**Passive lifting exoskeleton, worn as a vest**

**Who and why**
- Small warehouses and workshops order it from our catalogue. Their staff lift and carry by hand all day and tire in the back and arms.
- It is a worn, unpowered aid. It takes part of a carried load off the arms and helps the wearer to rise from a bend.

**Targets**
- Arms: up to 80 N of help for each hand, over at least 300 mm of hand travel.
- Each side holds 200 N, the whole of a 20 kg load in one hand. This applies upright and with the trunk leaning up to 70°.
- Back: at least 15 N m at the hips, both legs together, with the hips bent 90°.
- Freedom: 40° of bending in the lower back, and 25° of side bend and of twist each way.
- Mass: no more than 4 kg complete.
- The frame at back and shoulders is no wider than 450 mm, so that the wearer can pass between racks.

**It must fit**
- Wearers of 1.65 to 1.80 m in work clothes, with a hip girth of 850 to 1,100 mm and a thigh girth of 500 to 620 mm.
- A hand tool may be used to set it to a new wearer. Daily use needs none.

**Duty and safety**
- Indoor work at 0 to 40 °C with sweat and dust, about 200 lifts a shift, and no lubrication.
- Hands and back can be freed at once, without tools.
- If a part that stores energy breaks, its ends must stay held.

**Business**
- 200 a year, at a middle price. Comfort sells it, and cost matters next.
- We have a sewing room and a general workshop for machining, sheet, tube and printed parts. Suppliers nearby cast, mould, extrude, forge, weld and coat, and trade houses stock fasteners, bearings and strap hardware.

## Design

## What the loads ask

Two jobs need two force paths. The hands need 80 N each in normal use and 200 N at the limit. The hips need a moment that grows as the wearer bends.

The hand load must hang ahead of the chest. The eyes that carry it lie 282 mm ahead of the frame's flexion hinge and 501 mm above it. Two 80 N pulls then give:

- upright: 160 N × 0.282 m = 45 N m
- leaning 70°: 160 N × (0.282 cos 70° + 0.501 sin 70°) = 91 N m

A hip belt tips at roughly 60 N m, an estimate still to be tested. That settles the layout.

## Choosing the two paths

| Question | Option | What decides | Result |
|---|---|---|---|
| Hand load | Sprung arms from the hips | 80 N at 0.5 m reach asks 40 N m of a sprung joint at the shoulder | Out |
| | Booms over the shoulders with elastic cords | No joint beside the arm | Chosen |
| Cord spring | Steel | 80 N × 0.35 m / 2 = 14 J needs about 100 g | Out |
| | Latex tube | About 20 g, and soft to the touch | Chosen |
| Frame to belt | Rigid | 91 N m in the stoop, and the lower back cannot bend | Out |
| | Hinged fore and aft | The belt gets the weight, the wearer's back the moment | Chosen |
| Top of the back bands | On the vest | 2 × 110 N would drag the vest down | Out |
| | On the spine post | The pull goes down the post | Chosen |

The hinge has a price. Upright, the back plate leans on the wearer with 45 N m / 0.30 m = 150 N. In a deep stoop the plate has risen 75 mm, and the push is about 270 N. The wearer's back would bear that moment without the aid too, but whether the push is bearable for a shift stays open. Wearers must test it, and the pad must be widened if it hurts.

## Letting the trunk move

Four free motions lie between belt and back plate:

- **Side bend.** A swivel turns on the lumbosacral plate about an 8 mm shoulder screw. A second screw, 64 mm lower, runs in an arc slot that stops it at 30°.
- **Flexion.** The post socket hinges in the swivel's fork, 50 mm above that pivot. It stops at 12° backward. Forward it has no metal stop in use, so the cords cannot prise the post against the belt.
- **Twist.** The post turns in two bushes, and a cross pin stops it at 30°.
- **Growth of the back.** The plate slides 80 mm up the post. A back that bends 40° grows by about 75 mm.

At 80 N a cord, the guide screw carries (150 × 50 + 160 × 30.5) / 64 = 193 N along its axis, and the pivot screw 150 + 193 = 343 N. The pivot also takes the 160 N of weight.

At the side stop the two cords put 160 N × 0.501 m × sin 30° = 40 N m sideways through the hinge. Its hub is therefore 22 mm wide. The bushes' middles lie 13.5 mm apart, which gives 3.0 kN each and a mean of 44 MPa on 8 × 8.5 mm. Dry polymer bushes for 80 MPa take that and need no oil. The model still names acetal, which is not rated for it and must change.

## Post and booms

The post is a 22 × 3 tube with a section modulus of 753 mm³. At the lower guide, 134 mm above the hinge, it sees 150 N × 134 mm = 20 N m upright, or 27 MPa. At 200 N a cord in a stoop, with the plate bearing low on the back, I estimate 110 N m, and 110 N m / 753 mm³ = 146 MPa. 6061-T6 yields at 240 MPa. A 2 mm wall (577 mm³) would see 191 MPa, which is too near for a load that jerks.

Each boom is a 22 × 2 tube (577 mm³). The eye lies 365 mm from the edge of the upper clamp, so 200 N at the worst lean gives 73 N m and 127 MPa. At 80 N it is 51 MPa. A 1.2 mm wall (387 mm³) would see 189 MPa at 200 N, and a snagged cord would bend it at about 250 N. The thicker walls of booms and post cost about 0.2 kg.

## Bands that lift and do not pull down

Each 50 mm elastic band has 247 mm of free length and gives 110 N at 100% stretch. It passes about 120 mm behind the hip joint, so 90° draws it 188 mm, to 84 N. The pair gives 2 × 84 N × 0.12 m = 20 N m. A bent back draws it further, to 110 N and 26 N m.

Left alone, the bands would pass ahead of the flexion hinge and pull the trunk down. A lever under the socket therefore carries a cross tube, the band spreader, 80 mm below the hinge. The bands run over its rollers and right the trunk with up to 2 × 110 N × 0.09 m = 20 N m.

## Cords that cannot whip

Two 8 × 2 latex tubes a side stretch 350 mm. Their ends are lashed behind the heads of steel anchors. A 2 mm braided line between the anchors comes taut at full stretch, carries the rest of the 200 N and holds a broken tube. It breaks at 800 N. The gathered sleeve holds more cloth than the stretch needs, so it carries no load.

## Making 200 a year

No piece repays a mould or die at this volume.

| Pieces | Material | Process and what it asks |
|---|---|---|
| Back plate | 6061-T6 | Laser; flat |
| Lumbosacral plate | 7075-T6, 5 mm | Laser; flat, the pivot's seat reamed |
| Hip yoke, band carrier | 7075-T6, 3 mm | Laser, yoke wings rolled in two widths; highly stressed at their screws |
| Swivel, guides, clamps | 6061-T6 | Milled from flat bar; one profile, few set-ups |
| Post socket | 6061-T6 | Sleeve turned, lever milled from the same bar |
| Post, spreader | 6061-T6 | Sawn tube, drilled |
| Booms | 6061-T6 | Bent tube, one radius |
| Tip plugs | 6061-T6 | Turned |
| Band guides | PA12 | Powder printed |
| Core anchors | Stainless 304 | Wire, headed and bent |
| Thigh plates | PP | Laser |
| Pads, belt, cuffs, gloves | Cloth, foam | Laser, sewn flat |
| Straps | Webbing | Cut from the roll |

At 200 N a cord, a yoke of one width would come close to its yield on the narrowest or widest hips. One blank is therefore rolled in two widths, for hips of 280 to 335 mm and of 335 to 390 mm, so that each wing is sprung 14 mm at most and not 28 mm. The rim of the lumbosacral plate's pivot hole reaches about 240 MPa if the back bears low. There 6061-T6 would yield; 7075-T6 does so at about 480 MPa.

Buckles, adjusters, carabiners, bearings, shoulder screws, elastic and latex are bought. There are no electric cables or hoses.

## Building and servicing it

1. Sew the straps to the bare belt shell, lay in yoke and foam, then bind the edge.
2. Press in the bushes. Ream the four post bushes to 22.3 mm, since the post is tube as drawn.
3. Join swivel, socket and lumbosacral plate, and screw them to the yoke through 14 mm spacers.
4. Fit the spreader, post, guides and buffer.
5. Sew the vest whole, then screw the back plate to it and to the guides.
6. Lay the booms in their clamps, fit the cross bolts, level the tips and tighten the clamp screws. Screw the band carrier to the post clamp.
7. Thread each band through its guide before its last eye is sewn. Add cuffs, cords and gloves.

Five screws release the vest from the plate, once its two side straps are drawn out of their adjusters and the plate is unscrewed from the guides, since the post covers the middle screw. The post clamp moves 25 mm up or down for a new wearer.

## Check against the brief

| Target | Verdict |
|---|---|
| 80 N a hand | Not shown: meant for full stretch only, where the latex's pull must be measured, and a thicker tube taken if it falls short; estimated 15 to 30 N with forearms level, which the buyer must be asked about |
| 300 mm hand travel | Met: 350 mm |
| 200 N a side, to 70° | Missed on the side stop, where the belt tips first; else to be tested; see below |
| 15 N m at the hips | Met by the sum: 20 N m on the assumed 120 mm lever; 104 mm would still give 15 N m |
| 40° lower back | Not shown: the hinge gives about 50°, where pads meet belt, but 80 mm of slide is only 5 mm over the estimated growth. That must be measured, and the 35 mm buffer cut shorter if need be; for more than about 5 mm, the band carrier's lower edge must also be cut back, clear of the cross bolts' heads |
| 25° side bend and twist | Met: 30° |
| 4 kg | To be weighed: estimated 3.2 to 3.7 kg |
| 450 mm frame width | Met: about 385 mm over the eyes |
| Girths | Met: belt 790 to 1,200 mm, cuffs 460 to 690 mm; with two yoke widths a new wearer may need the other belt, which four screws and the two cuff hangers hold |
| Stature | To be tested: 50 mm of setting |
| Tools | Met: a hex key for a new wearer, none in daily use |
| 200 lifts a shift, 0 to 40 °C, sweat and dust | To be tested: life of latex and elastic |
| No lubrication | Met: polymer bearings |
| Quick release | Without tools: carabiners free the hands, buckles the back. At once: not shown, since each carabiner needs the other hand and the band buckles lie behind the hips. It must be timed under full pull, and one-pull releases fitted if it is slow |
| Broken elastic held | Cords met by the line; a torn back band has no second line: missed. A braided line must be tacked along each band, in waves that straighten only past its full stretch; its way round the bars at the band's ends must be worked out, and its wear on the rollers must be tested |
| Comfort | To be tested on wearers, the push on the back above all |
| Middle price | Not costed: parts and sewing hours must be priced before release |

Weak spots, all still open:

- 200 N a cord must stay off the side stop, since the belt would tip first: the eyes lie 551 mm above the side-bend pivot, so 400 N × 0.551 m × sin 30° = 110 N m, against the belt's 60 N m. One cord alone gives 200 N × (0.181 cos 30° + 0.551 sin 30°) = 86 N m. The arc slot must run on past the furthest side bend that wearers reach, which has to be measured, so that no metal ends it. The window in the lumbosacral plate must then make room for it.
- The slide has about 75 N of friction at 80 N a cord. In a stoop the shoulders must also lift 160 N × cos 70° = 55 N. If wearers find that too much, the guides must stand further apart, which cuts the friction though not the 55 N.
- A snagged cord pulled with more than about 380 N can bend its boom. The buyer must say whether such snags occur; a 3 mm wall would hold to about 495 N.

The model that follows lacks the longer arc slot, the back bands' second line and the 80 MPa hinge bushes. I hold back its release until all three are in and the open tests are passed.

design.py (build123d, millimetres) builds the pieces and their assembly, and ends with product, the parts list, where each made piece names the folder of its shop programs. Its other words: bodies: what moves as one, the first standing still; joins: how the copies of a body hold; joints: a tree, each at 0 in the pose drawn; stops: copies that meet at the end of a range; cables: drawn only; order: each copy with the way it comes from, and how far; show: about six seconds of the product at work; stands: false if it is held, hung or bolted down; mounted: what a wall, door or bench holds; slings: cloth or cord fast to two bodies; yearly: how many are made in a year; spec: the ratings, loads, sizes and flows of such a product; tools: tool points with their payload. Part 1 of 4:

FILE: design.py
"""Passive lifting exoskeleton with over-shoulder booms, as it hangs on its wearer.

Sizes are the wearer's: the origin lies amid the hip belt, the wearer faces -y, and the wearer's left is +x.
Two elastic cords lead a carried load from the gloves over the booms and the spine post into a yoke in the belt.
Two elastic bands from the spine post, over a spreader, to the thigh cuffs help the wearer to rise.
"""
from collections import namedtuple
from functools import cache
from math import asin, atan2, ceil, copysign, cos, degrees, dist, pi, radians, sin, tan

from build123d import *


BELT_HEIGHT = 367  # of the belt's middle over the lowest point of the cuffs

# ---------------------------------------------------------------- goods
WEB = 1.5  # webbing and woven elastic
CLOTH, FOAM = 1, 6  # Oxford cloth and mesh; padding
PAD = FOAM + 2 * CLOTH
TAPE, TAPE_WIDTH = 1.5, 9  # binding of the pads, and how far it laps their faces
THIN_TAPE, THIN_TAPE_WIDTH = 1, 7  # binding of gloves and pouch
PIPING = 3.2
CASING = 0.4  # sleeving of booms and cords
HOOK_TAPE, LOOP_TAPE, PATCH = 2, 1, (50, 20)  # hook and loop as they lie closed; the patches of keepers and pouch
CLOSURE = HOOK_TAPE + LOOP_TAPE
SEAM = 0.1  # between two plies of a strap that is sewn back on itself
STITCH, HEM, FURROW, TACK = 0.8, 2.5, 0.4, 2  # the width of a row of stitches; how far it runs from the edge, and sinks into a binding; the width of a bar tack
CHEST_BOX, SIDE_TAB_BOX, WING_BOX, KEEPER_HEMS = (12, 6), (9, 20), (9, 12), 34  # boxes of stitches: from the bar, length
BAR = 3.2  # the bars of buckles and adjusters
EYE = (BAR + WEB) / 2 + 0.05  # from a bar's middle to that of the webbing round it
ON_PAD, OVER_PAD = PAD + WEB / 2, PAD + TAPE + WEB / 2  # webbing on a pad's face; webbing across its binding
DRAPE = 18  # the radius in which loose webbing bends; its way is a list of (flat, angle, skew)
PLATE_EYE = 0.7  # the middle of an eye round a plate's bar lies so far inside the slot's edge
FOLD = 1.5 * WEB  # the radius in which a spare end is folded away
RETURN, SPARE = 25, 55  # beyond an eye: the least lap of a sewn end, which takes a box and cross; the loose end of a strap that is set in a buckle
SNUG = {"clear": WEB, "slope": 45}  # an eye that is stitched close to its bar

# ---------------------------------------------------------------- bought strap hardware
CHEEK, SLOT_PLAY = 3, 1
BUCKLE_BODY, BUCKLE_DEPTH, SOCKET_BAR, PLUG_BAR = 42, 10, 46, -12
ADJUSTER_SPAN, PINCH = 11, 12  # bar to bar; from the wrapped bar to the lip that pinches the tail
CAM_LENGTH, CAM_HEIGHT = 34, 13
RING, RING_WIRE = 28, 3.5
HOOK_LENGTH, HOOK_WIRE, HOOK_TOP, HOOK_FOOT, GATE_OPEN = 50, 5, 10, 7, (-6.5, -8.5)  # carabiner DIN 5299 C 5 x 50

# ---------------------------------------------------------------- back frame
PLATE, LUMBAR_PLATE = 3, 5
PLATE_WRAP = (PLATE + WEB) / 2 + 0.05  # from a plate's middle to that of the webbing round it
M5, M5_CLEAR, CLINCH_HOLE, CLINCH_SHANK, CLINCH_BODY, CLINCH_ROOM = 5, 5.5, 6.4, 0.9, (8.7, 2), 9
VEST_MOUNT, MOUNT_SQUEEZE = 6, 1  # EVA between plate and cloth; the screws squeeze it, and so clamp the cloth on the sleeve nuts
SLEEVE_NUT, NUT_HEAD, NUT_SLOT, NUT_ROOM = 7, (19, 1.5), (1.2, 0.7), 20  # the nuts go into the finished vest through holes in lining and foam
NUT_SLEEVE = CLOTH + VEST_MOUNT - MOUNT_SQUEEZE
BACK_Y = 127  # body side of the back plate
BACK_OUTLINE = [(46, 184, 10), (76, 238, 12), (58, 254, 4), (85, 301, 4), (44, 318, 12), (44, 356, 20), (118, 375, 8), (118, 396, 8), (24, 402, 200)]  # half of it: x, z, corner
MOUNT_OUTLINE = [(50, 184, 10), (50, 358, 20), *BACK_OUTLINE[6:]]  # clear of the side straps
SPINE_SLOT, SPINE_SLOTS = 20, [(0, 244, 348), (25, 258, 346), (-25, 258, 346)]  # width; x, from z, to z
SIDE_SLOT = 65, 280.5, 30  # x and z of its bearing edge, and its slant
VEST_SCREWS = [(108, 385), (36, 196), (-36, 196), (-108, 385), (0, 392)]  # each shoulder pad's root lies between two
BAND_X, BAND_SLOT_Z, BAND_BAR, WEB_SLOT = 80, 342, 7, 5  # webbing hangs on a bar between a slot and the plate's edge
BAND_CARRIER = [(30, 326, 30), (53, 335, 3), (112, 335, 4), (112, 354, 8), (40, 358, 200)]  # half of it
GLIDE_X, GLIDE, GLIDE_STEM = 44.5, (12, 3.5), 5  # the glides lie 0.5 behind the booms' stems, and take the post round with the back
LUMBAR_OUTLINE = [(58, -46, 8), (58, -18, 20), (50, 0, 20), (60, 35, 8), (16, 49, 16)]  # half of it
LUMBAR_WINDOW = [(0, -17, 40), (41, -7, 6), (41, 14, 6), (0, 4, 20)]  # half of it
BELT_SCREWS = [(50, 28), (50, -35)]  # on each side
SPACER, SPACER_BORE, SPACER_LENGTH = 12, 5.3, 14  # plate, spacers and yoke are screwed metal to metal; the swivel's screw heads stay 4.4 off the cloth

# The back plate slides up the spine post, the post twists in a socket, the socket hinges fore and aft in the swivel's fork, and the swivel
# swings sideways on the lumbosacral plate. The post's thrust goes into the hip yoke, and the back plate leans on the wearer's back
PIVOT_Z, GUIDE_RADIUS, SWING = 35, 64, 30
HINGE_RISE, FLEXION, EXTENSION = 50, 50, 12  # the hinge lies over the pivot, behind the middle of the lumbar spine
SHOULDER_PIN, SHOULDER_LENGTH, SHOULDER_HEAD, M6, M6_LENGTH = 8, 12, (13, 5.5), 6, 11  # shoulder screw ISO 7379 8 x 12
SLIDE_WASHER, SLIDE, WASHER, END_PLAY, GUIDE_SLOT, PIVOT_BUSH = 18, 1, 1.6, 0.5, 8.6, 10
SWIVEL_WIDTH, SWIVEL_LUG, SWIVEL_DEPTH, SWIVEL_FILLET = 20, 16, 14, 4.5
FORK_WIDTH, FORK_FROM, FORK_ROOT, FORK_FILLET, FORK_LEAN, FORK_PLAY = 35, 6, 14, 3, 35, 0.3  # the fork and its slot begin so far over the pivot
HINGE_PIN, HINGE_GRIP, HINGE_HUB, HINGE_BUSH_LENGTH, HINGE_FLANGE = 8, 0.03, 20, 8.5, (15, 1)  # dowel ISO 2338, tight in both cheeks
HUB_WIDTH = 22  # its bushes stand far apart, since they carry the post's moment into the stops of side bend and twist
SOCKET, SOCKET_FROM, SOCKET_FLOOR, SOCKET_SPAN = 29, 13, 4, 44  # it begins so far over the hinge; from bush to bush
SOCKET_TURNED = 5  # the sleeve's diameter runs on over the hub's corners, so far under the hinge
LEVER, LEVER_DROP, LEVER_SET, LEVER_WIDTHS, LEVER_EYE, LEVER_FILLET = 10, 80, 9, (16, 10), 22, 3.5  # the socket's lever holds the spreader under and behind the hinge
SPREADER, SPREADER_WALL, SPREADER_PLAY, ROLLER, ROLLER_PLAY = 16, 1, 0.1, 18, 0.3
SPREADER_PIN, SPREADER_PIN_SLANT = 3, 40  # the middle pin lies near the tube's neutral plane
BAND_GUIDE, BAND_GUIDE_CUP, BAND_GUIDE_END, BAND_GUIDE_GAP, BAND_GUIDE_BRIDGE = 20, 9, 1.5, 4, 7
POST_BUSH, POST_BUSH_LENGTH, POST_PLAY, POST_THRUST, BUSH_GRIP, LEAD_IN = 25, 15, 0.3, 1.5, 0.08, 0.5  # the post is tube as drawn, so its four bushes are sized last: reamed after pressing in
POST_LENGTH, POST_GUIDES, SPINE_TRAVEL = 380, (367, 219), 80  # the back grows 75 longer at 40 degrees of lumbar flexion
GUIDE_WIDTH, GUIDE_FOOT, GUIDE_BOSS, GUIDE_SCREW, GUIDE_FLANGE = 58, 4, 31, 24, (29, 1.5)
BUFFER, BUFFER_GRIP = 26, 0.4  # a tube pushed on the post under its clamp
STOP_PIN, STOP_PIN_LENGTH, STOP_PIN_AT, STOP_SLOT = 6, 30, 39, 6.5  # up the post, in two slots of the socket, which also keep the post in

# ---------------------------------------------------------------- booms
TUBE, TUBE_WALL, POST_WALL = 22, 2, 3
BOOM_X, BOOM_Z, BOOM_LEAN, BOOM_SPREAD = 51, 398, 4, 22.5  # where the arch begins; lean of the stem; how far the arch is turned outward
BOOM_STEM, BOOM_RADIUS, BOOM_ARCH, BOOM_REACH = 180, 170, 80, 152
CLAMPS = (12, 160)  # below the arch, along the stem
CLAMP_WIDTH, CLAMP_THICK, CLAMP_RISE, CLAMP_GAP, CLAMP_SCREW = 45, 15, 15, 0.8, 16  # the screws stand close to the tube, so that it stays round, and are tightened to 2 N m
CAP_EAR, CAP_HUMP, CAP_TOP, CAP_FILLET, SPOT_FACE = 8.4, 15, 14, 3.5, 10
PLUG_SPIGOT, PLUG_LENGTH, PLUG_HEAD, PLUG_FLANGE, PLUG_BREAK, PLUG_THREAD = 17.8, 30, 21, 3, 1, 13
PIN, PIN_LENGTH, PIN_DEPTH = 4, TUBE, 22
END_CAP, END_CAP_DEPTH, END_CAP_GRIP = 3, 12, 0.4  # ribbed insert in the boom's lower end
TIP_RING, TIP_WIRE, TIP_COLLAR, TIP_THREAD, TIP_SHANK = 9, 4.5, 3, 6, 10
BOOM_FOAM, COVER_FROM, FOAM_SHORT = 32, 10, 14  # the padding begins so many degrees into the arch

# ---------------------------------------------------------------- vest
VEST_Y = BACK_Y - VEST_MOUNT + MOUNT_SQUEEZE - PAD
VEST_OUTLINE = [(62, 172), (84, 300), (132, 350), (126, 430)]  # half of it
SHOULDER_ROOT, SHOULDER_SLOPE, SHOULDER_SPLAY = (45, 361), 11, 19
SHOULDER_CURVE = [(42, 118, 78), (61, 32, 40), (14, 30, 160), (115, 8, 300)]  # flat, angle, radius: from the back over the shoulder
SHOULDER_OUTLINE = [(-4, -38, 16), (290, -36, 200), (345, -42, 200), (470, -36, 90), (556, 28, 16), (520, 52, 20), (400, 38, 300), (335, 38, 200), (265, 46, 200), (-4, 38, 16)]  # u, v, corner
CAM_AT, NAPE = 234, 88  # along the pad; how far into the pad's first bend the shoulder strap lifts off it
ROW_WIDTH, ROW_SPAN, ROW_LENGTH, KEEPER_ROW = 34, 32, 46, 8
ROWS, KEEPER_ROWS, TAIL_FOLD, TAIL_ROLL = (348, 385), (268, 430), 450, 46  # along the shoulder strap
UPPER_WEB, LOWER_WEB, BELT_WEB, LEG_WEB, CORD_WEB = 30, 38, 50, 25, 10
UPPER_AT, UPPER_X, UPPER_END = 297, -20, 74
LOWER_AT, LOWER_YAW, LOWER_END = (33, -156, 257), 10, 128
ROOT_BOX, ROOT_WIDTH = (8, 28), 54  # the box and cross through a shoulder pad's root and all plies of the vest
SIDE_LOCK_AT, TAB, SIDE_DROP = (116, 239), 33, 26
SIDE_WAY, FLANK_RADIUS = [(24, -90, -2)], 60  # round the pad's edge; round the ribs to the back plate
SIDE_TAIL = 30, [(24, -180, -45), (23, 26, 0)], 28  # the loose end follows the strap so far, is folded down, and hangs along the flank

# ---------------------------------------------------------------- hip belt and pouch
BELT_Y = 91
LUMBAR_Y = BELT_Y + PAD - CLOTH + SPACER_LENGTH  # body side of the lumbosacral plate
BELT_CURVE = [(64, 55, 76), (56, 35, 70), (14, 55, 52)]  # flat, angle, radius: from the spine round to the front
BELT_NOSE = 56
BELT_OUTLINE = [(296, -62, 70), (352, -30, 24), (352, 22, 24), (270, 60, 90), (130, 54, 300)]  # half of it: u, z, corner
YOKE, YOKE_OUTLINE = 3, [(64, -45, 30), (120, 8, 100), (262, 4, 12), (262, 32, 12), (66, 37, 300)]  # under the shell, 17 or more inside the belt's edge; half of it
YOKE_WINDOW = (34, -10, 22, 10)  # half width, from z, to z, corner
LUMBAR_PAD, LUMBAR_FOAM = (120, 84), 10
BELT_ADJUSTER, BELT_BUCKLE_X = 322, 17
WING_FROM, WING_LAP, WING_BRIDGE = 58, 30, 6  # where the wing strap begins; its sewn end; the radius in which it lifts off the hip for a pouch's loop
BELT_KEEPER_X, BELT_KEEPER, BELT_KEEPER_DEPTH = 71, (54, 72), 14
BELT_TAIL, BELT_PLIES = 30, (37, 49, 51)  # the side adjusters' spare webbing, for girths of 790 to 1200
POUCH_Y, POUCH_WIDTH, POUCH_DEPTH, POUCH_TOP, POUCH_BOTTOM, POUCH_FLAP, POUCH_CLOTH = -25, 84, 22, 30, -138, 84, 2
POUCH_ROW, POUCH_ROWS = 20, range(-6, -100, -28)
POUCH_LOOP = 100  # 38 mm webbing is sewn so far down the middle of the pouch's back

# ---------------------------------------------------------------- legs
HIP_Y, HIP_Z, HIP_BEND = -80, -84, 90  # the crease of the groin, where the suspenders fold; the wearer's hip joints lie 50 behind it
CUFF_RADIUS, CUFF_CURVE = 80, [(12, 120, 66), (52, 60, 46)]  # flat, angle, radius: from the outer side round the back; the second flat lies behind the thigh
CUFF_BAND, CUFF_GAP, CUFF_LINING, CUFF_LAP, CUFF_FLAP = 54, 16, 3, 142, (140, 46)
CUFF, CUFF_TAPE, CUFF_LOOP = CUFF_LINING + CLOTH, 38, 150
CUFF_BUCKLE_TURN, CUFF_STRAP_TURN, CUFF_STRAP_WRAP = 18, 34, 106  # the buckle leans on the cuff; the strap leaves it at the second angle, and is sewn on up to the third
CUFF_PLIES, CUFF_KEEPER, CUFF_KEEPER_WRAP = (112, 84), 20, 72  # the strap's loose end lets the girth out from 510 to 690, or in to 460
FLAP_SEAM = 128, 40  # the stitched field on the lapping end
RIGHT_CUFF_POSE, LEFT_CUFF_POSE = ((-112, -12, -270), 21, 18, 8), ((117, -22, -258), 31, -12, 14)  # middle; roll, pitch, yaw
THIGH_PLATE, THIGH_WIDTH, THIGH_LAP = 2, 76, 100  # the pretension strap is stitched through plate, both bands, panel and patch
SIZING_Z, BAND_END_Z = 255, -75  # the buckles hang under the spreader's sweep
PRETENSION_CUT, HANGER_CUT = 360, 285
LEFT_PRETENSION = [(15, -94, 29), (42, 27, -39)]
RIGHT_PRETENSION = [(13, -97, 24), (47, 36, -45)]
SUSPENDER_AT, SUSPENDER_TOP, SUSPENDER_DROP, SUSPENDER_BOX = 285, 24, 72, 40
LEFT_HANGER_WAY = [(25, -27, 19), (25, 124, -49), (50, -28, 3)]
RIGHT_HANGER_WAY = [(33, -64, -46), (32, 77, -2)]
HANGER_AT, HANGER_LIFT, HANGER_LAP = 180, 1.2, 40  # along the upper band; flat webbing bridges the cuff's curve; the sewn end

# ---------------------------------------------------------------- cords and gloves
CORD_LEAN, CORD_ADJUSTER, HANGER_DROP = 25, 37, 116  # the hanger's loop can be drawn 50 shorter, or let out 30
HANGER_PLIES = (52, 46)  # the hanger's spare end, inside the cover
CORE, CORE_WALL, CORE_APART, LIMITER = 8, 2, 10.2, 2  # latex tube and limiter line
ANCHOR_WIRE, ANCHOR_BOW, ANCHOR_LEG, ANCHOR_HEAD, ANCHOR_HEAD_LENGTH = 4, 9, 18, 7, 3
CORE_FROM, CORE_END, CORE_SWELL = 13, 32, 9.8  # from the anchor's crown: where a tube begins, and has its own size again; its size over the head
LASHING, LASHING_BORE, HITCH, TWINE = 10, 6.4, 2, 0.6  # the lashing's bore is less than the anchor's head
COVER_LENGTH, COVER_FLAT, COVER_RADIUS, COVER_TOP, COVER_SHOULDER, COVER_LAP = 133, 11, 16, 7, 22, 40  # the ends lap so many degrees each way
COVER_FIELD = 16, 36, 108  # the stitched field on its front: width, from, to
SLEEVE, FOLD_PITCH = (17.5, 15.5), 15.5  # half width and half depth over the folds; from fold to fold
SLEEVE_CUT = 670  # pulled flat; a cord at full stretch takes 600
LEFT_CORD = [(72, 22, 407), (42, 26, 358)], (46, 260), 7, (12, 30)  # its way: x, how far it bellies forward, z; the carabiner's top; its tilt; the sleeve's folds, and their length
RIGHT_CORD = [(-79, 2, 398), (-44, 2, 342)], (-34, 242), -3, (10, 34.5)  # both cords are 267 long between their anchors
CORD_PULL, LIMITER_PULL = 80, 200  # newtons at full stretch; a cord's rating with its limiter taut, which is all that a hand carries
STOOP = 70  # the trunk leans so far while the cords hang plumb
CORD_STRETCH, LINK_PLAY, REACH_OUT = 350, 0.5, (-19, 36, 10)  # tilt, lean and turn of the left cord as its hanger slides forward in the eye
GLOVE_GIRTH, GLOVE_FLAT, GLOVE_ARC = 226, 3, 17
RIGHT_GLOVE_LIE, LEFT_GLOVE_LIE = (7, 0), (18, 21)
GLOVE, GLOVE_LENGTH, PALM = 2, 178, 1.5
THUMB_AT, THUMB, THUMB_SLANT = (29, -126), (26, 9), 8
PALM_SPAN, QUILTING = (-24, 58), [((-8, -153), (55, -83)), ((-8, -86), (42, -150)), ((55, -80), (55, -155))]  # from the palm's middle; the ends of its rows of stitches
WRIST_AT, WRIST_BAND, RING_TAB, RING_AT, RING_PLACES = -53, 50, 66, -11, (8, 68)  # the rings stand so far from the palm's middle
WRIST_STRAP, WRIST_BAND_CUT = (10, 142), 268  # where the strap begins, from the seam on the back of the hand, and its length; the band's length
SPARE_RINGS = ((128, 0.7), (138, 0.7))
RIGHT_GLOVE_POSE, LEFT_GLOVE_POSE = (14, 24, 24), (150, 42, 5)  # the ring's turn; roll in the ring; swing about its tab

CUT = []  # the flat pattern of each piece of cloth, as it is built

# ---------------------------------------------------------------- how flat goods lie on the wearer
Bend = namedtuple("Bend", "start across angle radius")
Pattern = namedtuple("Pattern", "outline lay under thickness")


class Lay:
    """The way a flat piece lies: u runs along it, v across it, w out of its face. Flats and round bends follow each other."""

    def __init__(self, start, heading, face, u=0):
        heading = Vector(heading).normalized()
        face = Vector(face) - heading * heading.dot(Vector(face))
        self.flats, self.bends, self.u = [Plane(Vector(start) - heading * u, heading, face)], [], u

    @classmethod
    def on(cls, frame):
        """Starts at a frame's origin, along its x."""
        plane = Plane(frame)
        return cls(plane.origin, plane.x_dir, plane.z_dir)

    @classmethod
    def from_bar(cls, frame, side=1, tail=RETURN, radius=EYE, clear=3, slope=25):
        """Starts with an eye round the bar at a frame's origin, its tail on that side, and leaves along the frame's x."""
        return cls.on(frame * Pos(0, 0, -side * radius) * Rot(0, 0, 180)).eye(side, tail, radius, clear, slope).reversed()

    @property
    def end(self):
        flat = self.flats[-1]
        return Plane(flat.origin + flat.x_dir * self.u, flat.x_dir, flat.z_dir)

    def run(self, length):
        self.u += length
        return self

    def bend(self, angle, radius, skew=0):
        """A positive angle folds toward the face; skew turns the fold line away from square."""
        bend = Bend(Vector(self.u, 0), Vector(cos(radians(skew)), sin(radians(skew))), angle, radius)
        self.bends.append(bend)
        self.flats.append(self.rolled(len(self.bends) - 1, radians(abs(angle)) * radius))
        return self.run(radians(abs(angle)) * radius / bend.across.X)

    def rolled(self, k, length):
        """The plane that touches bend k, so far into it."""
        flat, (start, across, angle, radius) = self.flats[k], self.bends[k]
        way = flat.x_dir * across.X + flat.y_dir * across.Y
        axis = Axis(flat.origin + flat.x_dir * start.X + flat.z_dir * copysign(radius, angle), way.cross(flat.z_dir))
        spin = Axis((0, 0, 0), axis.direction), copysign(degrees(length / radius), angle)
        origin = axis.position + (flat.origin - way * length - axis.position).rotate(*spin)
        return Plane(origin, flat.x_dir.rotate(*spin), flat.z_dir.rotate(*spin))

    def curve(self, steps, skew=0):
        """Wraps round the wearer: a flat and a bend for each step."""
        for flat, angle, radius in steps:
            self.run(flat).bend(-angle, radius, skew)
        return self

    def fold(self, corner, face, radius):
        """Runs on, and folds over a line through the point so far ahead until it shows that face."""
        end = self.end
        line = end.z_dir.cross(face).normalized()
        across = end.z_dir.cross(line)
        across *= copysign(1, across.dot(end.x_dir))
        angle = copysign(end.z_dir.get_angle(face), -face.dot(across))
        skew = atan2(across.dot(end.y_dir), across.dot(end.x_dir))
        return self.run(corner - radius * tan(radians(abs(angle)) / 2) / cos(skew)).bend(angle, radius, degrees(skew))

    def twist(self, steps, radius):
        """Hangs free: a flat, and a bend with its own skew, for each step."""
        for flat, angle, skew in steps:
            self.run(flat).bend(angle, radius, skew)
        return self

    def onto(self, frame, radius):
        """Runs until it meets a frame's plane, and folds to lie in it."""
        end, plane = self.end, Plane(frame)
        return self.fold((plane.origin - end.origin).dot(plane.z_dir) / end.x_dir.dot(plane.z_dir), plane.z_dir, radius)

    def upto(self, point):
        return self.run((Vector(point) - self.end.origin).dot(self.end.x_dir))

    def jog(self, step, angle=25, radius=2 * WEB):
        """Steps toward the face, and goes on in the same direction."""
        slope = (abs(step) - 2 * radius * (1 - cos(radians(angle)))) / sin(radians(angle))
        return self.bend(copysign(angle, step), radius).run(slope).bend(-copysign(angle, step), radius)

    def eye(self, side=1, tail=RETURN, radius=EYE, clear=3, slope=25):
        """Turns round a bar on the face side (1) or the other (-1), and comes back on itself."""
        return self.bend(180 * side, radius).run(clear).jog(side * (2 * radius - WEB - SEAM), slope).run(tail)

    def spare(self, length):
        """Lengthens the last eye's tail to a loose end, which lies on the strap and follows its bends."""
        *before, eye, _, _ = self.bends
        side, end = copysign(WEB + SEAM, eye.angle), self.end
        u = eye.start.X - (end.origin - self.point(eye.start.X)).dot(end.x_dir)
        for start, across, angle, radius in before[::-1]:
            flat = u - start.X - radians(abs(angle)) * radius / across.X
            if flat + 5 > length:
                break
            was, radius = self.u, radius - side * copysign(1, angle)
            turn = min(abs(angle), max(degrees((length - flat - 5) / radius), 5)) if abs(across.Y) < 1e-6 else abs(angle)
            self.run(flat).bend(-copysign(turn, angle), radius, -degrees(atan2(across.Y, across.X)))
            u, length = start.X, max(length - (self.u - was), 5)
        return self.run(length)

    def cut_to(self, length):
        """Lets the loose end at its start out, until the whole strap has that length."""
        return self.reversed().run(length - self.u)

    def stow(self, *plies, side=-1, radius=FOLD):
        """Folds a loose end to and fro on itself; the first fold has that radius."""
        for k, ply in enumerate(plies):
            self.bend(180 * side * (-1) ** k, FOLD if k else radius).run(ply)
        return self

    def bar(self):
        """The frame of the bar in the last eye; its x points back along the strap."""
        k = next(k for k in reversed(range(len(self.bends))) if abs(self.bends[k].angle) == 180)
        return Plane(self.axis(k).position, -self.flats[k].x_dir, self.flats[k].z_dir * copysign(1, self.bends[k].angle)).location

    def reversed(self):
        """The same lay, run from its end: it goes on from its former start."""
        end, u = self.end, self.u
        back = Lay(end.origin, -end.x_dir, end.z_dir)
        for start, across, angle, radius in self.bends[::-1]:
            back.run(u - start.X - radians(abs(angle)) * radius / across.X).bend(angle, radius, degrees(atan2(across.Y, across.X)))
            u = start.X
        return back.run(u)

    def touch(self, u, v):
        for k, (start, across, angle, radius) in enumerate(self.bends):
            into = (u - start.X) * across.X + v * across.Y
            if into <= 0:
                return self.flats[k]
            if into < radians(abs(angle)) * radius:
                return self.rolled(k, into)
        return self.flats[-1]

    def point(self, u, v=0, w=0):
        plane = self.touch(u, v)
        return plane.origin + plane.x_dir * u + plane.y_dir * v + plane.z_dir * w

    def at(self, u, v=0, w=0, turn=0):
        """A frame on the piece, for what is sewn or threaded on there."""
        plane = self.touch(u, v)
        return Plane(self.point(u, v, w), plane.x_dir, plane.z_dir).location * Rot(0, 0, turn)

    def stretches(self, u0, u1, v0, v1):
        """The flats and bends of a strip: the cross lines (u at v0, u at v1) where each starts and ends, and a bend's number."""
        cuts = [((u0, u0), None)]
        for k, (start, across, angle, radius) in enumerate(self.bends):
            for into, kind in ((0, k), (radians(abs(angle)) * radius, None)):
                cuts.append((tuple(start.X + (into - v * across.Y) / across.X for v in (v0, v1)), kind))
        ends = [line for line, _ in cuts[1:]] + [(u1, u1)]
        return [(line, end, kind) for (line, kind), end in zip(cuts, ends)]

    def beyond(self, u, length, w):
        """Where a ply that lies so far off the face has run that length from u."""
        for _, (last, _), k in self.stretches(0, self.u, 0, 0):
            rate = 1 if k is None else 1 - w / copysign(self.bends[k].radius, self.bends[k].angle)
            step = min(max(last - u, 0), length / rate)
            u, length = u + step, length - step * rate
        return u

    def strip(self, width, thickness):
        """A straight strip along the whole lay."""
        def section(line):
            corners = [(line[0], -1, -1), (line[1], 1, -1), (line[1], 1, 1), (line[0], -1, 1)]
            return Wire.make_polygon([self.point(u, v * width / 2, w * thickness / 2) for u, v, w in corners])
        solids, flats = [], iter(self.flats)
        for first, last, k in self.stretches(0, self.u, -width / 2, width / 2):
            if k is None:
                flat, corners = next(flats), [(first[0], -1), (last[0], -1), (last[1], 1), (first[1], 1)]
                rim = Wire.make_polygon([flat.origin + flat.x_dir * u + flat.y_dir * v * width / 2 - flat.z_dir * thickness / 2 for u, v in corners])
                solids.append(Solid.extrude(Face(rim), flat.z_dir * thickness))
            elif abs(self.bends[k].across.Y) < 1e-6:
                solids.append(Solid.revolve(Face(section(first)), abs(self.bends[k].angle), self.axis(k)))
            else:
                solids.append(Solid.make_loft([section([a + (b - a) * i / 6 for a, b in zip(first, last)]) for i in range(7)]))
        return solids[0].fuse(*solids[1:], glue=True, tol=1e-4)

    def axis(self, k):
        flat, (start, across, angle, radius) = self.flats[k], self.bends[k]
        way = flat.x_dir * across.X + flat.y_dir * across.Y
        return Axis(flat.origin + flat.x_dir * start.X + flat.z_dir * copysign(radius, angle), way.cross(flat.z_dir) * copysign(1, angle))

    def slab(self, u0, u1, v0, v1, under, thickness):
        """A strip of a lay whose bends are all parallel, cut off along them."""
        slant = -self.bends[0].across.Y / self.bends[0].across.X if self.bends else 0
        u0, u1 = u0 - max(slant * v0, slant * v1), u1 - min(slant * v0, slant * v1)
        across = self.bends[0].across if self.bends else Vector(1, 0)
        marks = sorted({u0, u1, *(first[0] for first, _, _ in self.stretches(u0, u1, 0, 0) if u0 + 0.01 < first[0] < u1 - 0.01)})
        def point(u, w):
            spot = across * (u * across.X)
            return self.point(spot.X, spot.Y, w)
        def rim(w):
            thirds = [(point(a, w), point((a + b) / 2, w), point(b, w)) for a, b in zip(marks, marks[1:])]
            return [Edge.make_line(a, c) if (b - (a + c) / 2).length < 1e-6 else Edge.make_three_point_arc(a, b, c) for a, b, c in thirds]
        ends = [Edge.make_line(point(u, under), point(u, under + thickness)) for u in (u0, u1)]
        fold = self.flats[0].y_dir * across.X - self.flats[0].x_dir * across.Y
        reach = [v * across.X - (u + slant * v) * across.Y for u in (u0, u1) for v in (v0, v1)]
        return Solid.extrude(Face(Wire(rim(under) + rim(under + thickness) + ends)).translate(fold * min(reach)), fold * (max(reach) - min(reach)))


def spots(edge, pitch):
    """Even places along an edge of a pattern."""
    count = max(ceil(edge.length / pitch), 5)
    return [k / count for k in range(count + 1)]


def panel(pattern, lay, under, thickness, pitch=5):
    """A flat pattern, cut from goods of that thickness, as it lies: its underside is so far off the lay."""
    outline = pattern.face()
    box = outline.bounding_box()
    CUT.append(Pattern(outline, lay, under, thickness))
    with BuildPart() as piece:
        if not lay.bends:
            extrude(lay.flats[0].offset(under) * outline, thickness, dir=lay.flats[0].z_dir)
        else:
            goods = lay.slab(box.min.X - 1, box.max.X + 1, box.min.Y - 1, box.max.Y + 1, under, thickness)
            area = 0
            for wire in (outline.outer_wire(), *outline.inner_wires()):
                area, walls = abs(area - Face(wire).area), []
                for edge in wire.edges():
                    line = [edge @ t for t in spots(edge, pitch)]
                    rails = [Edge.make_spline([lay.point(p.X, p.Y, w) for p in line], parameters=spots(edge, pitch)) for w in (under - 0.5, under + thickness + 0.5)]
                    walls.append(Face.make_surface_from_curves(*rails))
                goods = min(goods.split(Shell(walls), Keep.ALL), key=lambda part: abs(part.volume - area * thickness))
            add(goods, clean=False)
    return piece.part


def strap(lay, width, thickness=WEB):
    """A length of webbing along the whole of a lay."""
    CUT.append(Pattern(Face.make_rect(lay.u, width).translate((lay.u / 2, 0)), lay, -thickness / 2, thickness))
    with BuildPart() as piece:
        add(lay.strip(width, thickness))
    return piece.part


def hoop(stretches):
    """A closed hoop, lofted stretch by stretch. Each section is a ring of lines (two points), arcs (three) and splines."""
    def stroke(run):
        return Edge.make_line(*run) if len(run) == 2 else Edge.make_three_point_arc(*run) if len(run) == 3 else Edge.make_spline(run, parameters=list(range(len(run))))
    skin = []
    for sections in stretches:
        skin += Shell.make_loft([Wire([stroke(run) for run in runs]) for runs in sections]).faces()
    with BuildPart() as piece:
        add(Solid(Shell(skin)).fix(), clean=False)
    return piece.part


def closed(runs):
    """A section from single points and runs, with a line from each to the next."""
    return [part for run, after in zip(runs, runs[1:] + runs[:1]) for part in (run, [run[-1], after[0]]) if part[0] != part[-1]]


def edging(wire, lay, section, pitch=8, way=1):
    """A tape or cord that runs round a pattern's edge. Its section is given in (outward, w)."""
    edges = wire.order_edges()
    rim = [edge @ t for edge in edges for t in (0, 0.3, 0.6)]
    way *= copysign(1, sum(a.cross(b).Z for a, b in zip(rim, rim[1:] + rim[:1])))
    def across(edge, t):
        spot, out = edge @ t, (edge % t).cross(Vector(0, 0, way))
        return [[lay.point(spot.X + out.X * x, spot.Y + out.Y * x, w) for x, w in run] for run in section]
    return hoop([[across(edge, t) for t in spots(edge, pitch)] for edge in edges])


def binding(wire, lay, thickness, tape=TAPE, width=TAPE_WIDTH, under=0, **how):
    """Tape folded round the raw edge of a stack of that thickness. Its seam draws a furrow along the face."""
    low, high, nose = under, under + thickness, -thickness / 4
    seam = [(HEM - width + side * STITCH / 2, high + tape - FURROW * (side == 0)) for side in (-1, 0, 1)]
    inside = [(nose, low - tape), (-width, low - tape), (-width, low), (0, low), (0, high), (-width, high), (-width, high + tape), *seam, (nose, high + tape)]
    fold = [inside[-1], (nose + thickness / 2 + tape, under + thickness / 2), inside[0]]
    return edging(wire, lay, [*zip(inside, inside[1:]), fold], **how)


def piping(wire, lay):
    """Reflective cord on a pad's face, along the binding."""
    outer, inner = (-TAPE_WIDTH - 0.05, PAD), (-TAPE_WIDTH - PIPING, PAD)
    return edging(wire, lay, [(outer, (-TAPE_WIDTH - PIPING / 2, PAD + TAPE), inner), (inner, outer)])


def ease(value, start, end):
    """Rises smoothly from 0 at start to 1 at end."""
    t = min(max((value - start) / (end - start), 0), 1)
    return t * t * (3 - 2 * t)


def rounded(corners, holes=(), hole=SLEEVE_NUT + 0.4):
    """A pattern from its corners (u, v, radius), with round holes."""
    with BuildSketch() as pattern:
        Polygon(*[corner[:2] for corner in corners], align=None)
        for u, v, radius in corners:
            if radius:
                fillet(pattern.vertices().sort_by_distance((u, v))[0], radius)
        if holes:
            with Locations(*holes):
                Circle(hole / 2, mode=Mode.SUBTRACT)
    return pattern.sketch


def oblong(u0, u1, v0, v1, radius=0):
    return rounded([(u0, v0, radius), (u1, v0, radius), (u1, v1, radius), (u0, v1, radius)])


def patch(under, thickness):
    """A short piece of hook or loop tape."""
    return panel(oblong(-PATCH[0] / 2, PATCH[0] / 2, -PATCH[1] / 2, PATCH[1] / 2), Lay.on(Pos()), under, thickness)


def stitching(length, web, cross=False, hems=0):
    """A box of stitches across webbing of that width, from x = 0; its sides may run on so far as hems."""
    half = web / 2 - HEM
    rows = [((x, -half), (x, half)) for x in (0, length)] + [((0, y), (length + hems, y)) for y in (-half, half)] + [((0, y), (length, -y)) for y in (-half, half) if cross]
    with BuildPart() as stitches:
        with BuildSketch():
            for start, end in rows:
                SlotCenterPoint((Vector(start) + Vector(end)) / 2, end, STITCH)
        extrude(amount=STITCH / 2)
    return stitches.part


def topstitching(rows, lay, under):
    """Rows of stitches (from, to) that meet each other, on cloth whose face lies so far off a lay."""
    with BuildSketch() as pattern:
        for start, end in rows:
            SlotCenterPoint((Vector(start) + Vector(end)) / 2, end, STITCH)
    return panel(pattern.sketch, lay, under, STITCH / 2, pitch=2)


def on_lap(bar, start):
    """A frame on the sewn end of an eye, so far from its bar."""
    return bar * Pos(start, 0, 1.5 * WEB + SEAM - EYE)


def both_halves(half, middle=0):
    """The corners of a symmetric outline, from those of its half."""
    return [(middle + u, *rest) for u, *rest in half] + [(middle - u, *rest) for u, *rest in half[::-1]]


def rim(pattern):
    return pattern.face().outer_wire()


def other_hand(piece):
    """The mirror image of a piece, for the other side."""
    with BuildPart() as image:
        add(mirror(piece, about=Plane.YZ, mode=Mode.PRIVATE), clean=False)
    return image.part


def opposite(frame):
    """The frame on the wearer's other side, for a piece that is the same on both sides of its own length."""
    plane = Plane(frame)
    return Plane(*[(-v.X, v.Y, v.Z) for v in (plane.origin, plane.x_dir, plane.z_dir)]).location


def pair(*frames):
    """Left, then right."""
    return [*frames, *map(opposite, frames)]


def behind(y):
    """A plane across the wearer's back, seen from behind."""
    return Plane((0, y, 0), (-1, 0, 0), (0, 1, 0))


# ---------------------------------------------------------------- bought hardware: x along the strap, z out of its face
def buckle_socket(web):
    """Side-release buckle for that webbing: the hollow half, with its mouth at x = 0."""
    width = web + SLOT_PLAY + 2 * CHEEK
    with BuildPart() as socket:
        with Locations((BUCKLE_BODY / 2, 0)):
            Box(BUCKLE_BODY, width, BUCKLE_DEPTH)
        fillet(socket.edges().filter_by(Axis.X), 3)
        with Locations(((BUCKLE_BODY - 3) / 2, 0)):
            Box(BUCKLE_BODY - 3, width - 4, BUCKLE_DEPTH - 4, mode=Mode.SUBTRACT)
        with Locations(*[(26, side * (width / 2 + 5)) for side in (1, -1)]):
            Cylinder(12, BUCKLE_DEPTH, mode=Mode.SUBTRACT)
        with Locations(*[(SOCKET_BAR - 1.5, side * (width - CHEEK) / 2) for side in (1, -1)]):
            Box(8, CHEEK, 6)
        if web >= BELT_WEB:  # the wide buckle is set from both sides
            with Locations(*[(SOCKET_BAR + (PINCH + 3) / 2, side * (width - CHEEK) / 2) for side in (1, -1)]):
                Box(PINCH + 3, CHEEK, 6)
            with Locations((SOCKET_BAR + PINCH + 1.5, 0, 1.5)):
                Box(3, width - CHEEK, 3)
        with Locations((SOCKET_BAR, 0)):
            Cylinder(BAR / 2, width - CHEEK, rotation=(90, 0, 0))
    return socket.part


def buckle_plug(web):
    """The half with the prongs and the ladder that sets the strap's length."""
    width, back = web + SLOT_PLAY + 2 * CHEEK, PLUG_BAR - PINCH - 3
    with BuildPart() as plug:
        with BuildSketch():
            with Locations((back / 2, 0)):
                RectangleRounded(-back, width, 2.5)
            with Locations((back / 2 - 4, 0)):
                Rectangle(-back, width - 2 * CHEEK, mode=Mode.SUBTRACT)
        extrude(amount=4, both=True)
        with Locations((PLUG_BAR, 0)):
            Cylinder(BAR / 2, width - CHEEK, rotation=(90, 0, 0))
        with Locations((back + 1.5, 0, 2)):
            Box(3, width - CHEEK, 4)
        with BuildSketch():
            edge = width / 2 - 2.2
            Polygon((-1, edge - 3), (18, edge - 4), (34, edge - 7), (34, edge - 3), (27, edge + 1), (19, edge + 1.5), (19, edge - 1), (-1, edge), align=None)
            mirror(about=Plane.XZ)
            with Locations((14, 0)):
                Rectangle(30, 5)
        extrude(amount=BUCKLE_DEPTH / 2 - 2.1, both=True)
    return plug.part


def adjuster(web):
    """Ladder lock: the fixed strap's bar at x = 0, then the wrapped bar, then the lip with its thumb hole."""
    width, lip = web + SLOT_PLAY + 2 * CHEEK, ADJUSTER_SPAN + PINCH
    end = lip + web / 5 + 2
    with BuildPart() as lock:
        with BuildSketch(Plane.XY.offset(-EYE - WEB / 2)):
            with Locations(((end - 2.5) / 2, 0)):
                RectangleRounded(end + 2.5, width, 2.5)
            with Locations((end / 2, 0)):
                Rectangle(end + 10, width - 2 * CHEEK, mode=Mode.SUBTRACT)
        extrude(amount=7)
        with Locations((0, 0), (ADJUSTER_SPAN, 0)):
            Cylinder(BAR / 2, width - CHEEK, rotation=(90, 0, 0))
        with Locations(((lip + end) / 2, 0, 1.6)):
            Box(end - lip, width - CHEEK, 3.2)
            if web >= BELT_WEB:
                Cylinder(2.5, 4, mode=Mode.SUBTRACT)
    return lock.part


def make_cam_buckle():
    """Its tab's bar is at the origin; the strap runs over that bar and the anvil, under the cam of the shut lever."""
    width, floor, anvil = UPPER_WEB + SLOT_PLAY + 2 * CHEEK, -EYE - WEB / 2, EYE + WEB / 2 + SEAM
    with BuildPart() as buckle:
        with BuildSketch(*[Plane.XZ.offset(y) for y in (-width / 2, width / 2 - CHEEK)]):
            with Locations((3 - CAM_LENGTH / 2, floor + CAM_HEIGHT / 2)):
                RectangleRounded(CAM_LENGTH, CAM_HEIGHT, 3)
        extrude(amount=CHEEK)
        Cylinder(BAR / 2, width - CHEEK, rotation=(90, 0, 0))
        with Locations((-22, 0, anvil - 1.5)):
            Box(14, width - CHEEK, 3)
        with Locations((-22, 0, anvil + WEB + 2.5)):
            Cylinder(2.5, width - CHEEK, rotation=(90, 0, 0))
        with Locations((-10, 0, floor + CAM_HEIGHT - 0.5)):
            Box(30, UPPER_WEB + SLOT_PLAY + CHEEK, 2)
    return buckle.part


def make_glove_ring():
    with BuildPart() as ring:
        Torus((RING - RING_WIRE) / 2, RING_WIRE / 2)
    return ring.part


HOOK_SPAN = HOOK_LENGTH - HOOK_WIRE - HOOK_TOP - HOOK_FOOT
HOOK_TAPER = asin((HOOK_TOP - HOOK_FOOT) / HOOK_SPAN)
HOOK_SIDE = [Vector(x + radius * sin(HOOK_TAPER), radius * cos(HOOK_TAPER)) for x, radius in ((HOOK_TOP, HOOK_TOP), (HOOK_TOP + HOOK_SPAN, HOOK_FOOT))]
HOOK_GATE = [HOOK_SIDE[0] + (HOOK_SIDE[1] - HOOK_SIDE[0]) * t for t in (0.17, 0.9)]


def make_carabiner_gate():
    """Its hinged end is cut on the slant, so that it can give way."""
    hinge, nose = HOOK_GATE
    with BuildPart() as gate:
        with BuildSketch(Plane(nose, z_dir=hinge - nose)):
            Circle(HOOK_WIRE / 2 + 0.3)
        extrude(amount=(nose - hinge).length + HOOK_WIRE)
        chamfer(gate.edges().filter_by(GeomType.CIRCLE), 0.5)
        split(bisect_by=Plane(hinge, z_dir=(-GATE_OPEN[1], GATE_OPEN[0], 0)))
    return gate.part

def make_carabiner():
    """It hangs along x from the middle of its upper bow."""
    top, foot = HOOK_SIDE
    gate = make_carabiner_gate()
    with BuildPart() as hook:
        with BuildLine() as wire:
            start = Line((top + foot) / 2, top)
            ThreePointArc(top, (0, 0), (top.X, -top.Y))
            Line((top.X, -top.Y), (foot.X, -foot.Y))
            ThreePointArc((foot.X, -foot.Y), (HOOK_LENGTH - HOOK_WIRE, 0), foot)
            Line(foot, HOOK_GATE[1])
        with BuildSketch(Plane(start @ 0, z_dir=start % 0)):
            Circle(HOOK_WIRE / 2)
        sweep(path=wire.line)
        add(gate, mode=Mode.SUBTRACT)
    return hook.part


def screw(length, button=False):
    """M5 to ISO 4762, or with a button head to ISO 7380."""
    with BuildPart() as bolt:
        with BuildSketch(Plane.XZ):
            with BuildLine():
                if button:
                    Polyline((2.2, 2.75), (0, 2.75), (0, -length), (1.9, -length), (M5 / 2, 0.6 - length), (M5 / 2, 0), (4.75, 0), (4.75, 0.4))
                    RadiusArc((2.2, 2.75), (4.75, 0.4), 5)
                else:
                    Polyline((0, 5), (0, -length), (1.9, -length), (M5 / 2, 0.6 - length), (M5 / 2, 0), (4.25, 0), (4.25, 4.5), (3.85, 5), close=True)
            make_face()
        revolve(axis=Axis.Z)
        with BuildSketch(Plane.XY.offset(2.75 if button else 5)):
            RegularPolygon(1.5 if button else 2, 6, major_radius=False)
        extrude(amount=-1.6 if button else -2.75, mode=Mode.SUBTRACT)
    return bolt.part


def bush(bore, *steps):
    """A stack of rings (diameter, from z, to z) round one bore."""
    with BuildPart() as rings:
        for diameter, low, high in steps:
            with BuildSketch(Plane.XY.offset(low)):
                Circle(diameter / 2)
                Circle(bore / 2, mode=Mode.SUBTRACT)
            extrude(amount=high - low)
    return rings.part


def make_shoulder_screw():
    """Its shoulder seats at z = 0, and the thread points to -z."""
    with BuildPart() as bolt:
        Cylinder(M6 / 2, M6_LENGTH, align=(Align.CENTER, Align.CENTER, Align.MAX))
        Cylinder((SHOULDER_PIN - 0.04) / 2, SHOULDER_LENGTH, align=(Align.CENTER, Align.CENTER, Align.MIN))
        with BuildSketch(Plane.XY.offset(SHOULDER_LENGTH)):
            Circle(SHOULDER_HEAD[0] / 2)
        extrude(amount=SHOULDER_HEAD[1])
        ends = bolt.edges().sort_by(Axis.Z)
        chamfer([ends[0], ends[-1]], LEAD_IN)
        with BuildSketch(Plane.XY.offset(SHOULDER_LENGTH + SHOULDER_HEAD[1])):
            RegularPolygon(2, 6, major_radius=False)
        extrude(amount=-3.3, mode=Mode.SUBTRACT)
    return bolt.part


def plain_bearing(bore, outside, length):
    """A polymer sleeve for a seat of that size, with a lead-in on each edge; the bore is as pressed in."""
    with BuildPart() as bearing:
        add(bush(bore, (outside + BUSH_GRIP, 0, length)))
        chamfer(bearing.edges().filter_by(GeomType.CIRCLE), (outside - bore) / 6)
    return bearing.part


def flanged_bearing(bore, outside, length, flange):
    """Its flange bears on the seat's rim at z = 0."""
    with BuildPart() as bearing:
        add(plain_bearing(bore, outside, length))
        add(bush(bore, (flange[0], -flange[1], 0), (outside + BUSH_GRIP, 0, LEAD_IN)))
    return bearing.part


def make_hinge_pin():
    with BuildPart() as pin:
        Cylinder(HINGE_PIN / 2, FORK_WIDTH, align=(Align.CENTER, Align.CENTER, Align.MIN))
        chamfer(pin.edges().filter_by(GeomType.CIRCLE), HINGE_PIN / 10)
    return pin.part


def make_glide():
    """Its head bears at z = 0."""
    with BuildPart() as glide:
        Cylinder(GLIDE[0] / 2, GLIDE[1], align=(Align.CENTER, Align.CENTER, Align.MIN))
        Cylinder((GLIDE_STEM + BUSH_GRIP) / 2, PLATE + LEAD_IN, align=(Align.CENTER, Align.CENTER, Align.MAX))
        ends = glide.edges().sort_by(Axis.Z)
        chamfer([ends[0], ends[-1]], LEAD_IN)
    return glide.part


def make_clinch_nut():
    """Its body bears on the sheet at z = 0."""
    return bush(M5, (CLINCH_HOLE, -CLINCH_SHANK, 0), (CLINCH_BODY[0], 0, CLINCH_BODY[1]))


def make_sleeve_nut():
    """Its sleeve meets the back plate at z = 0; a driver in the head's slot holds it."""
    with BuildPart() as nut:
        add(bush(M5, (SLEEVE_NUT, -NUT_SLEEVE, 0), (NUT_HEAD[0], -NUT_SLEEVE - NUT_HEAD[1], -NUT_SLEEVE)))
        with Locations((0, 0, -NUT_SLEEVE - NUT_HEAD[1])):
            Box(2 * NUT_HEAD[0], NUT_SLOT[0], 2 * NUT_SLOT[1], mode=Mode.SUBTRACT)
    return nut.part


def end_cap(wall):
    """Its head bears on the tube's end at z = 0; its thin ribs bend back in the bore."""
    bore = TUBE - 2 * wall
    with BuildPart() as cap:
        Cylinder(TUBE / 2, END_CAP, align=(Align.CENTER, Align.CENTER, Align.MIN))
        fillet(cap.edges().sort_by(Axis.Z)[-1], 2)
        Cylinder(bore / 2 - 2, END_CAP_DEPTH, align=(Align.CENTER, Align.CENTER, Align.MAX))
        with Locations(*[(0, 0, -END_CAP_DEPTH * k / 4) for k in (1, 2, 3)]):
            Cylinder((bore + END_CAP_GRIP) / 2, 0.8)
        Cylinder(bore / 2 - 3.2, END_CAP_DEPTH, align=(Align.CENTER, Align.CENTER, Align.MAX), mode=Mode.SUBTRACT)
    return cap.part


def make_tip_eye():
    """Eye bolt M6: its collar bears at z = 0."""
    with BuildPart() as eye:
        Cylinder(TIP_THREAD / 2, TIP_SHANK, align=(Align.CENTER, Align.CENTER, Align.MAX))
        Cone(6.5, 5, TIP_COLLAR, align=(Align.CENTER, Align.CENTER, Align.MIN))
        with Locations(Pos(0, 0, TIP_COLLAR + TIP_RING) * Rot(90, 0, 0)):
            Torus(TIP_RING, TIP_WIRE / 2)
    return eye.part


# ---------------------------------------------------------------- back frame
BACK = behind(BACK_Y).location
POST_Y = BACK_Y + PLATE + CLAMP_RISE
STEM = Pos(BOOM_X, POST_Y, BOOM_Z) * Rot(0, BOOM_LEAN, 0)  # z along the left boom's stem
BOOM_CLAMPS = pair(*[STEM * Pos(0, 0, -down) * Rot(-90, 0, 0) for down in CLAMPS])  # x across the tube, z away from the plate
GUIDES = [Pos(0, POST_Y, z) * Rot(-90, 0, 0) for z in POST_GUIDES]
GUIDE_BUSHES = [guide * Rot(turn, 0, 0) * Pos(0, 0, -CLAMP_THICK / 2) for guide, turn in zip(GUIDES, (90, -90))]  # the flanges face each other
GUIDE_SCREWS = [guide * Pos(side * GUIDE_SCREW, 0, 0) for guide in GUIDES for side in (1, -1)]
POST_CLAMP_Z = POST_GUIDES[0] - CLAMP_THICK - GUIDE_FLANGE[1]  # upright, the upper guide stands on this clamp; it is set 25 up or down to the wearer
POST_CLAMP = Pos(0, POST_Y, POST_CLAMP_Z) * Rot(90, 0, 0)
POST_CLAMP_SCREWS = [POST_CLAMP * Rot(0, 180, 0) * Pos(side * CLAMP_SCREW, 0, CLAMP_RISE + PLATE) for side in (1, -1)]
BUFFER_LENGTH = POST_CLAMP_Z - POST_GUIDES[1] - CLAMP_THICK - GUIDE_FLANGE[1] - SPINE_TRAVEL
CARRIER_Y = POST_Y + CLAMP_RISE  # body side of the band carrier
GLIDES = [POST_CLAMP * Pos(side * GLIDE_X, 0, -CLAMP_RISE) for side in (1, -1)]
CLAMP_SCREWS = [frame * Pos(side * CLAMP_SCREW, 0, 0) for frame in BOOM_CLAMPS for side in (1, -1)]
CROSS_BOLTS = BOOM_CLAMPS[1::2]
BACK_NUTS = CLAMP_SCREWS + CROSS_BOLTS + GUIDE_SCREWS
LUMBAR = behind(LUMBAR_Y).location
SWIVEL = Pos(0, POST_Y, PIVOT_Z)
SWIVEL_FACE = POST_Y - LUMBAR_Y - LUMBAR_PLATE - SLIDE  # ahead of the post's axis
SWIVEL_STOP = LEVER_DROP * sin(radians(EXTENSION)) - LEVER_SET * cos(radians(EXTENSION)) + LEVER_EYE / 2  # the web, which the lever's eye meets at full extension
FORK_SLOT = HUB_WIDTH + 2 * HINGE_FLANGE[1] + FORK_PLAY
SHOULDER_SEAT = SHOULDER_LENGTH - WASHER - 2 * SLIDE - LUMBAR_PLATE - END_PLAY  # how deep the screws' shoulders stand in the swivel
SWIVEL_SCREWS = [SWIVEL * Pos(0, -SWIVEL_FACE, z) * Rot(90, 0, 0) for z in (0, -GUIDE_RADIUS)]  # pivot and guide; z toward the wearer
HINGE = SWIVEL * Pos(0, 0, HINGE_RISE)
HINGE_BUSHES = [HINGE * Rot(0, turn, 0) * Pos(0, 0, -HUB_WIDTH / 2) for turn in (-90, 90)]
SOCKET_SEAT = SOCKET_FROM + SOCKET_FLOOR  # the bore's floor, over the hinge
SOCKET_TOP = SOCKET_SEAT + POST_THRUST + SOCKET_SPAN + POST_BUSH_LENGTH + 2 * LEAD_IN
STOP_SLOT_Z = SOCKET_SEAT + POST_THRUST + STOP_PIN_AT
STOP_SLOT_HALF = SWING - degrees((STOP_SLOT - STOP_PIN) / SOCKET)
POST = HINGE * Pos(0, 0, SOCKET_SEAT + POST_THRUST)
LEVER_END = Pos(0, LEVER_SET, -LEVER_DROP)
SPREADER_AT = HINGE * LEVER_END
BAND_WAY = BELT_WEB / 2 + SLOT_PLAY  # from a band's middle to the cheeks of its guide
SPREADER_HALF = BAND_X + BAND_WAY + BAND_GUIDE_CUP
SPREADER_PINS = [Rot(SPREADER_PIN_SLANT - 90, 0, 0), *[Pos(side * (SPREADER_HALF - BAND_GUIDE_CUP / 2), 0, 0) for side in (1, -1)]]  # on the spreader; z along the pin
BAND_GUIDES = [SPREADER_AT * Rot(0, turn, 0) * Pos(BAND_X, 0, 0) for turn in (0, 180)]


def on_back(frames):
    """Where these frames lie on a plate across the back."""
    return [(-frame.position.X, frame.position.Z) for frame in frames]


def make_back_plate():
    """Each pair of boom clamps has a post guide beside it, so the plate hands the booms' moment straight across."""
    # The edges that webbing bears on are rounded by brush, here and on the band carrier
    with BuildPart() as plate:
        with BuildSketch():
            add(rounded(both_halves(BACK_OUTLINE), VEST_SCREWS, M5_CLEAR))
            for x, low, high in SPINE_SLOTS:
                with Locations((x, (low + high) / 2)):
                    SlotOverall(high - low, SPINE_SLOT, rotation=90, mode=Mode.SUBTRACT)
            with Locations(*[Pos(side * SIDE_SLOT[0], SIDE_SLOT[1]) * Rot(0, 0, -side * SIDE_SLOT[2]) * Pos(-side * WEB_SLOT / 2, 0) for side in (1, -1)]):
                RectangleRounded(WEB_SLOT, LOWER_WEB + 2, 1, mode=Mode.SUBTRACT)
            with Locations(*on_back(BACK_NUTS)):
                Circle(CLINCH_HOLE / 2, mode=Mode.SUBTRACT)
        extrude(amount=PLATE)
    return plate.part


def band_carrier_blank(seat=GLIDE_STEM):
    with BuildSketch() as blank:
        add(rounded(both_halves(BAND_CARRIER), on_back(POST_CLAMP_SCREWS), M5_CLEAR))
        with Locations(*[(side * BAND_X, BAND_SLOT_Z + WEB_SLOT / 2) for side in (1, -1)]):
            RectangleRounded(BELT_WEB + 2, WEB_SLOT, 1, mode=Mode.SUBTRACT)
        with Locations(*on_back(GLIDES)):
            Circle(seat / 2, mode=Mode.SUBTRACT)
    return blank.sketch


def make_band_carrier():
    """It is clamped to the post and does not rise with the vest, so the bands' pull goes down the post in every posture."""
    with BuildPart() as carrier:
        extrude(band_carrier_blank(), PLATE, dir=(0, 0, 1))
    return carrier.part


def guide_way():
    """The arc that the guide screw runs in; the slot's ends stop the side bend."""
    half = SWING - degrees((GUIDE_SLOT - SHOULDER_PIN) / 2 / GUIDE_RADIUS)
    with BuildSketch() as way:
        SlotArc(Edge.make_circle(GUIDE_RADIUS, Plane((0, PIVOT_Z, 0)), 270 - half, 270 + half), GUIDE_SLOT)
    return way.sketch


def lumbosacral_blank(pivot=PIVOT_BUSH):
    with BuildSketch() as blank:
        add(rounded(both_halves(LUMBAR_OUTLINE), both_halves(BELT_SCREWS), M5_CLEAR))
        with Locations((0, PIVOT_Z)):
            Circle(pivot / 2, mode=Mode.SUBTRACT)
        add(guide_way(), mode=Mode.SUBTRACT)
        add(rounded(list(dict.fromkeys(both_halves(LUMBAR_WINDOW)))), mode=Mode.SUBTRACT)
    return blank.sketch


def make_lumbosacral_plate():
    with BuildPart() as plate:
        extrude(lumbosacral_blank(), LUMBAR_PLATE, dir=(0, 0, 1))
    return plate.part


def swivel_profile():
    """Two tapped lugs, the web between them, and the fork that leans back under the post, seen from the side: y, z."""
    front, back, low = -SWIVEL_FACE, SWIVEL_DEPTH - SWIVEL_FACE, -GUIDE_RADIUS - SWIVEL_LUG / 2
    hub, edge = Vector(0, HINGE_RISE), Vector(HINGE_HUB / 2, 0).rotate(Axis.Z, -FORK_LEAN)
    def flank(y, top):
        return [(y, top.Y - (top.X - y) / tan(radians(FORK_LEAN)), HINGE_HUB / 2), (top.X, top.Y, 0)]
    notch = [(back, low + SWIVEL_LUG, 1), (-SWIVEL_STOP, low + SWIVEL_LUG, SWIVEL_FILLET), (-SWIVEL_STOP, -SWIVEL_LUG / 2, SWIVEL_FILLET), (back, -SWIVEL_LUG / 2, 1)]
    with BuildSketch() as profile:
        add(rounded([(front, low, 1), (back, low, 1), *notch, *flank(back, hub + edge), *flank(front, hub - edge)[::-1]]))
        with Locations(hub):
            Circle(HINGE_HUB / 2)
    return profile.sketch


def cross_bore(y, z, diameter, width):
    """Along x through a piece of that width, with a lead-in at each end."""
    with Locations(*[Pos(side * width / 2, y, z) * Rot(0, side * 90, 0) for side in (1, -1)]):
        CounterSinkHole(diameter / 2, diameter / 2 + LEAD_IN, width, 90)


def waist(width, step):
    """Seen from behind, an outline that is only so wide under a filleted step."""
    return Plane.XZ * rounded(both_halves([(width / 2, -2 * GUIDE_RADIUS, 0), (width / 2, step, FORK_FILLET), (FORK_WIDTH, step, 0), (FORK_WIDTH, 2 * HINGE_RISE, 0)]))


def make_swivel():
    """The pivot runs along y through the origin, and the hinge along x over it."""
    with BuildPart() as swivel:
        extrude(Plane.YZ * swivel_profile(), FORK_WIDTH / 2, both=True)
        extrude(waist(SWIVEL_WIDTH, FORK_FROM), 2 * SWIVEL_FACE, both=True, mode=Mode.INTERSECT)
        with BuildSketch(Plane.XZ):
            with Locations((0, FORK_ROOT + HINGE_RISE)):
                SlotOverall(2 * HINGE_RISE, FORK_SLOT, rotation=90)
        extrude(amount=SWIVEL_FACE, both=True, mode=Mode.SUBTRACT)
        cross_bore(0, HINGE_RISE, HINGE_PIN - HINGE_GRIP, FORK_WIDTH)
        with Locations(*[Pos(0, -SWIVEL_FACE, z) * Rot(90, 0, 0) for z in (0, -GUIDE_RADIUS)]):
            CounterBoreHole(M6 / 2, SHOULDER_PIN / 2, SHOULDER_SEAT, SWIVEL_FACE)
    return swivel.part


def lever_profile():
    """The socket's floor, the hub under it, and the lever with its eye, seen from the side: y, z."""
    root, tip = [width / 2 for width in LEVER_WIDTHS]
    with BuildSketch() as profile:
        with Locations((0, SOCKET_FROM)):
            Rectangle(2 * SOCKET, SOCKET_FLOOR, align=(Align.CENTER, Align.MIN))
        Rectangle(HINGE_HUB, SOCKET_FROM, align=(Align.CENTER, Align.MIN))
        Circle(HINGE_HUB / 2)
        Polygon((root, 0), (-root, 0), (LEVER_SET - tip, -LEVER_DROP), (LEVER_SET + tip, -LEVER_DROP), align=None)
        with Locations((LEVER_SET, -LEVER_DROP)):
            Circle(LEVER_EYE / 2)
        fillet([v for v in profile.vertices() if abs(v.X) < SOCKET - 1 and 1 < abs(v.Y) < LEVER_DROP - 1], LEVER_FILLET)
    return profile.sketch
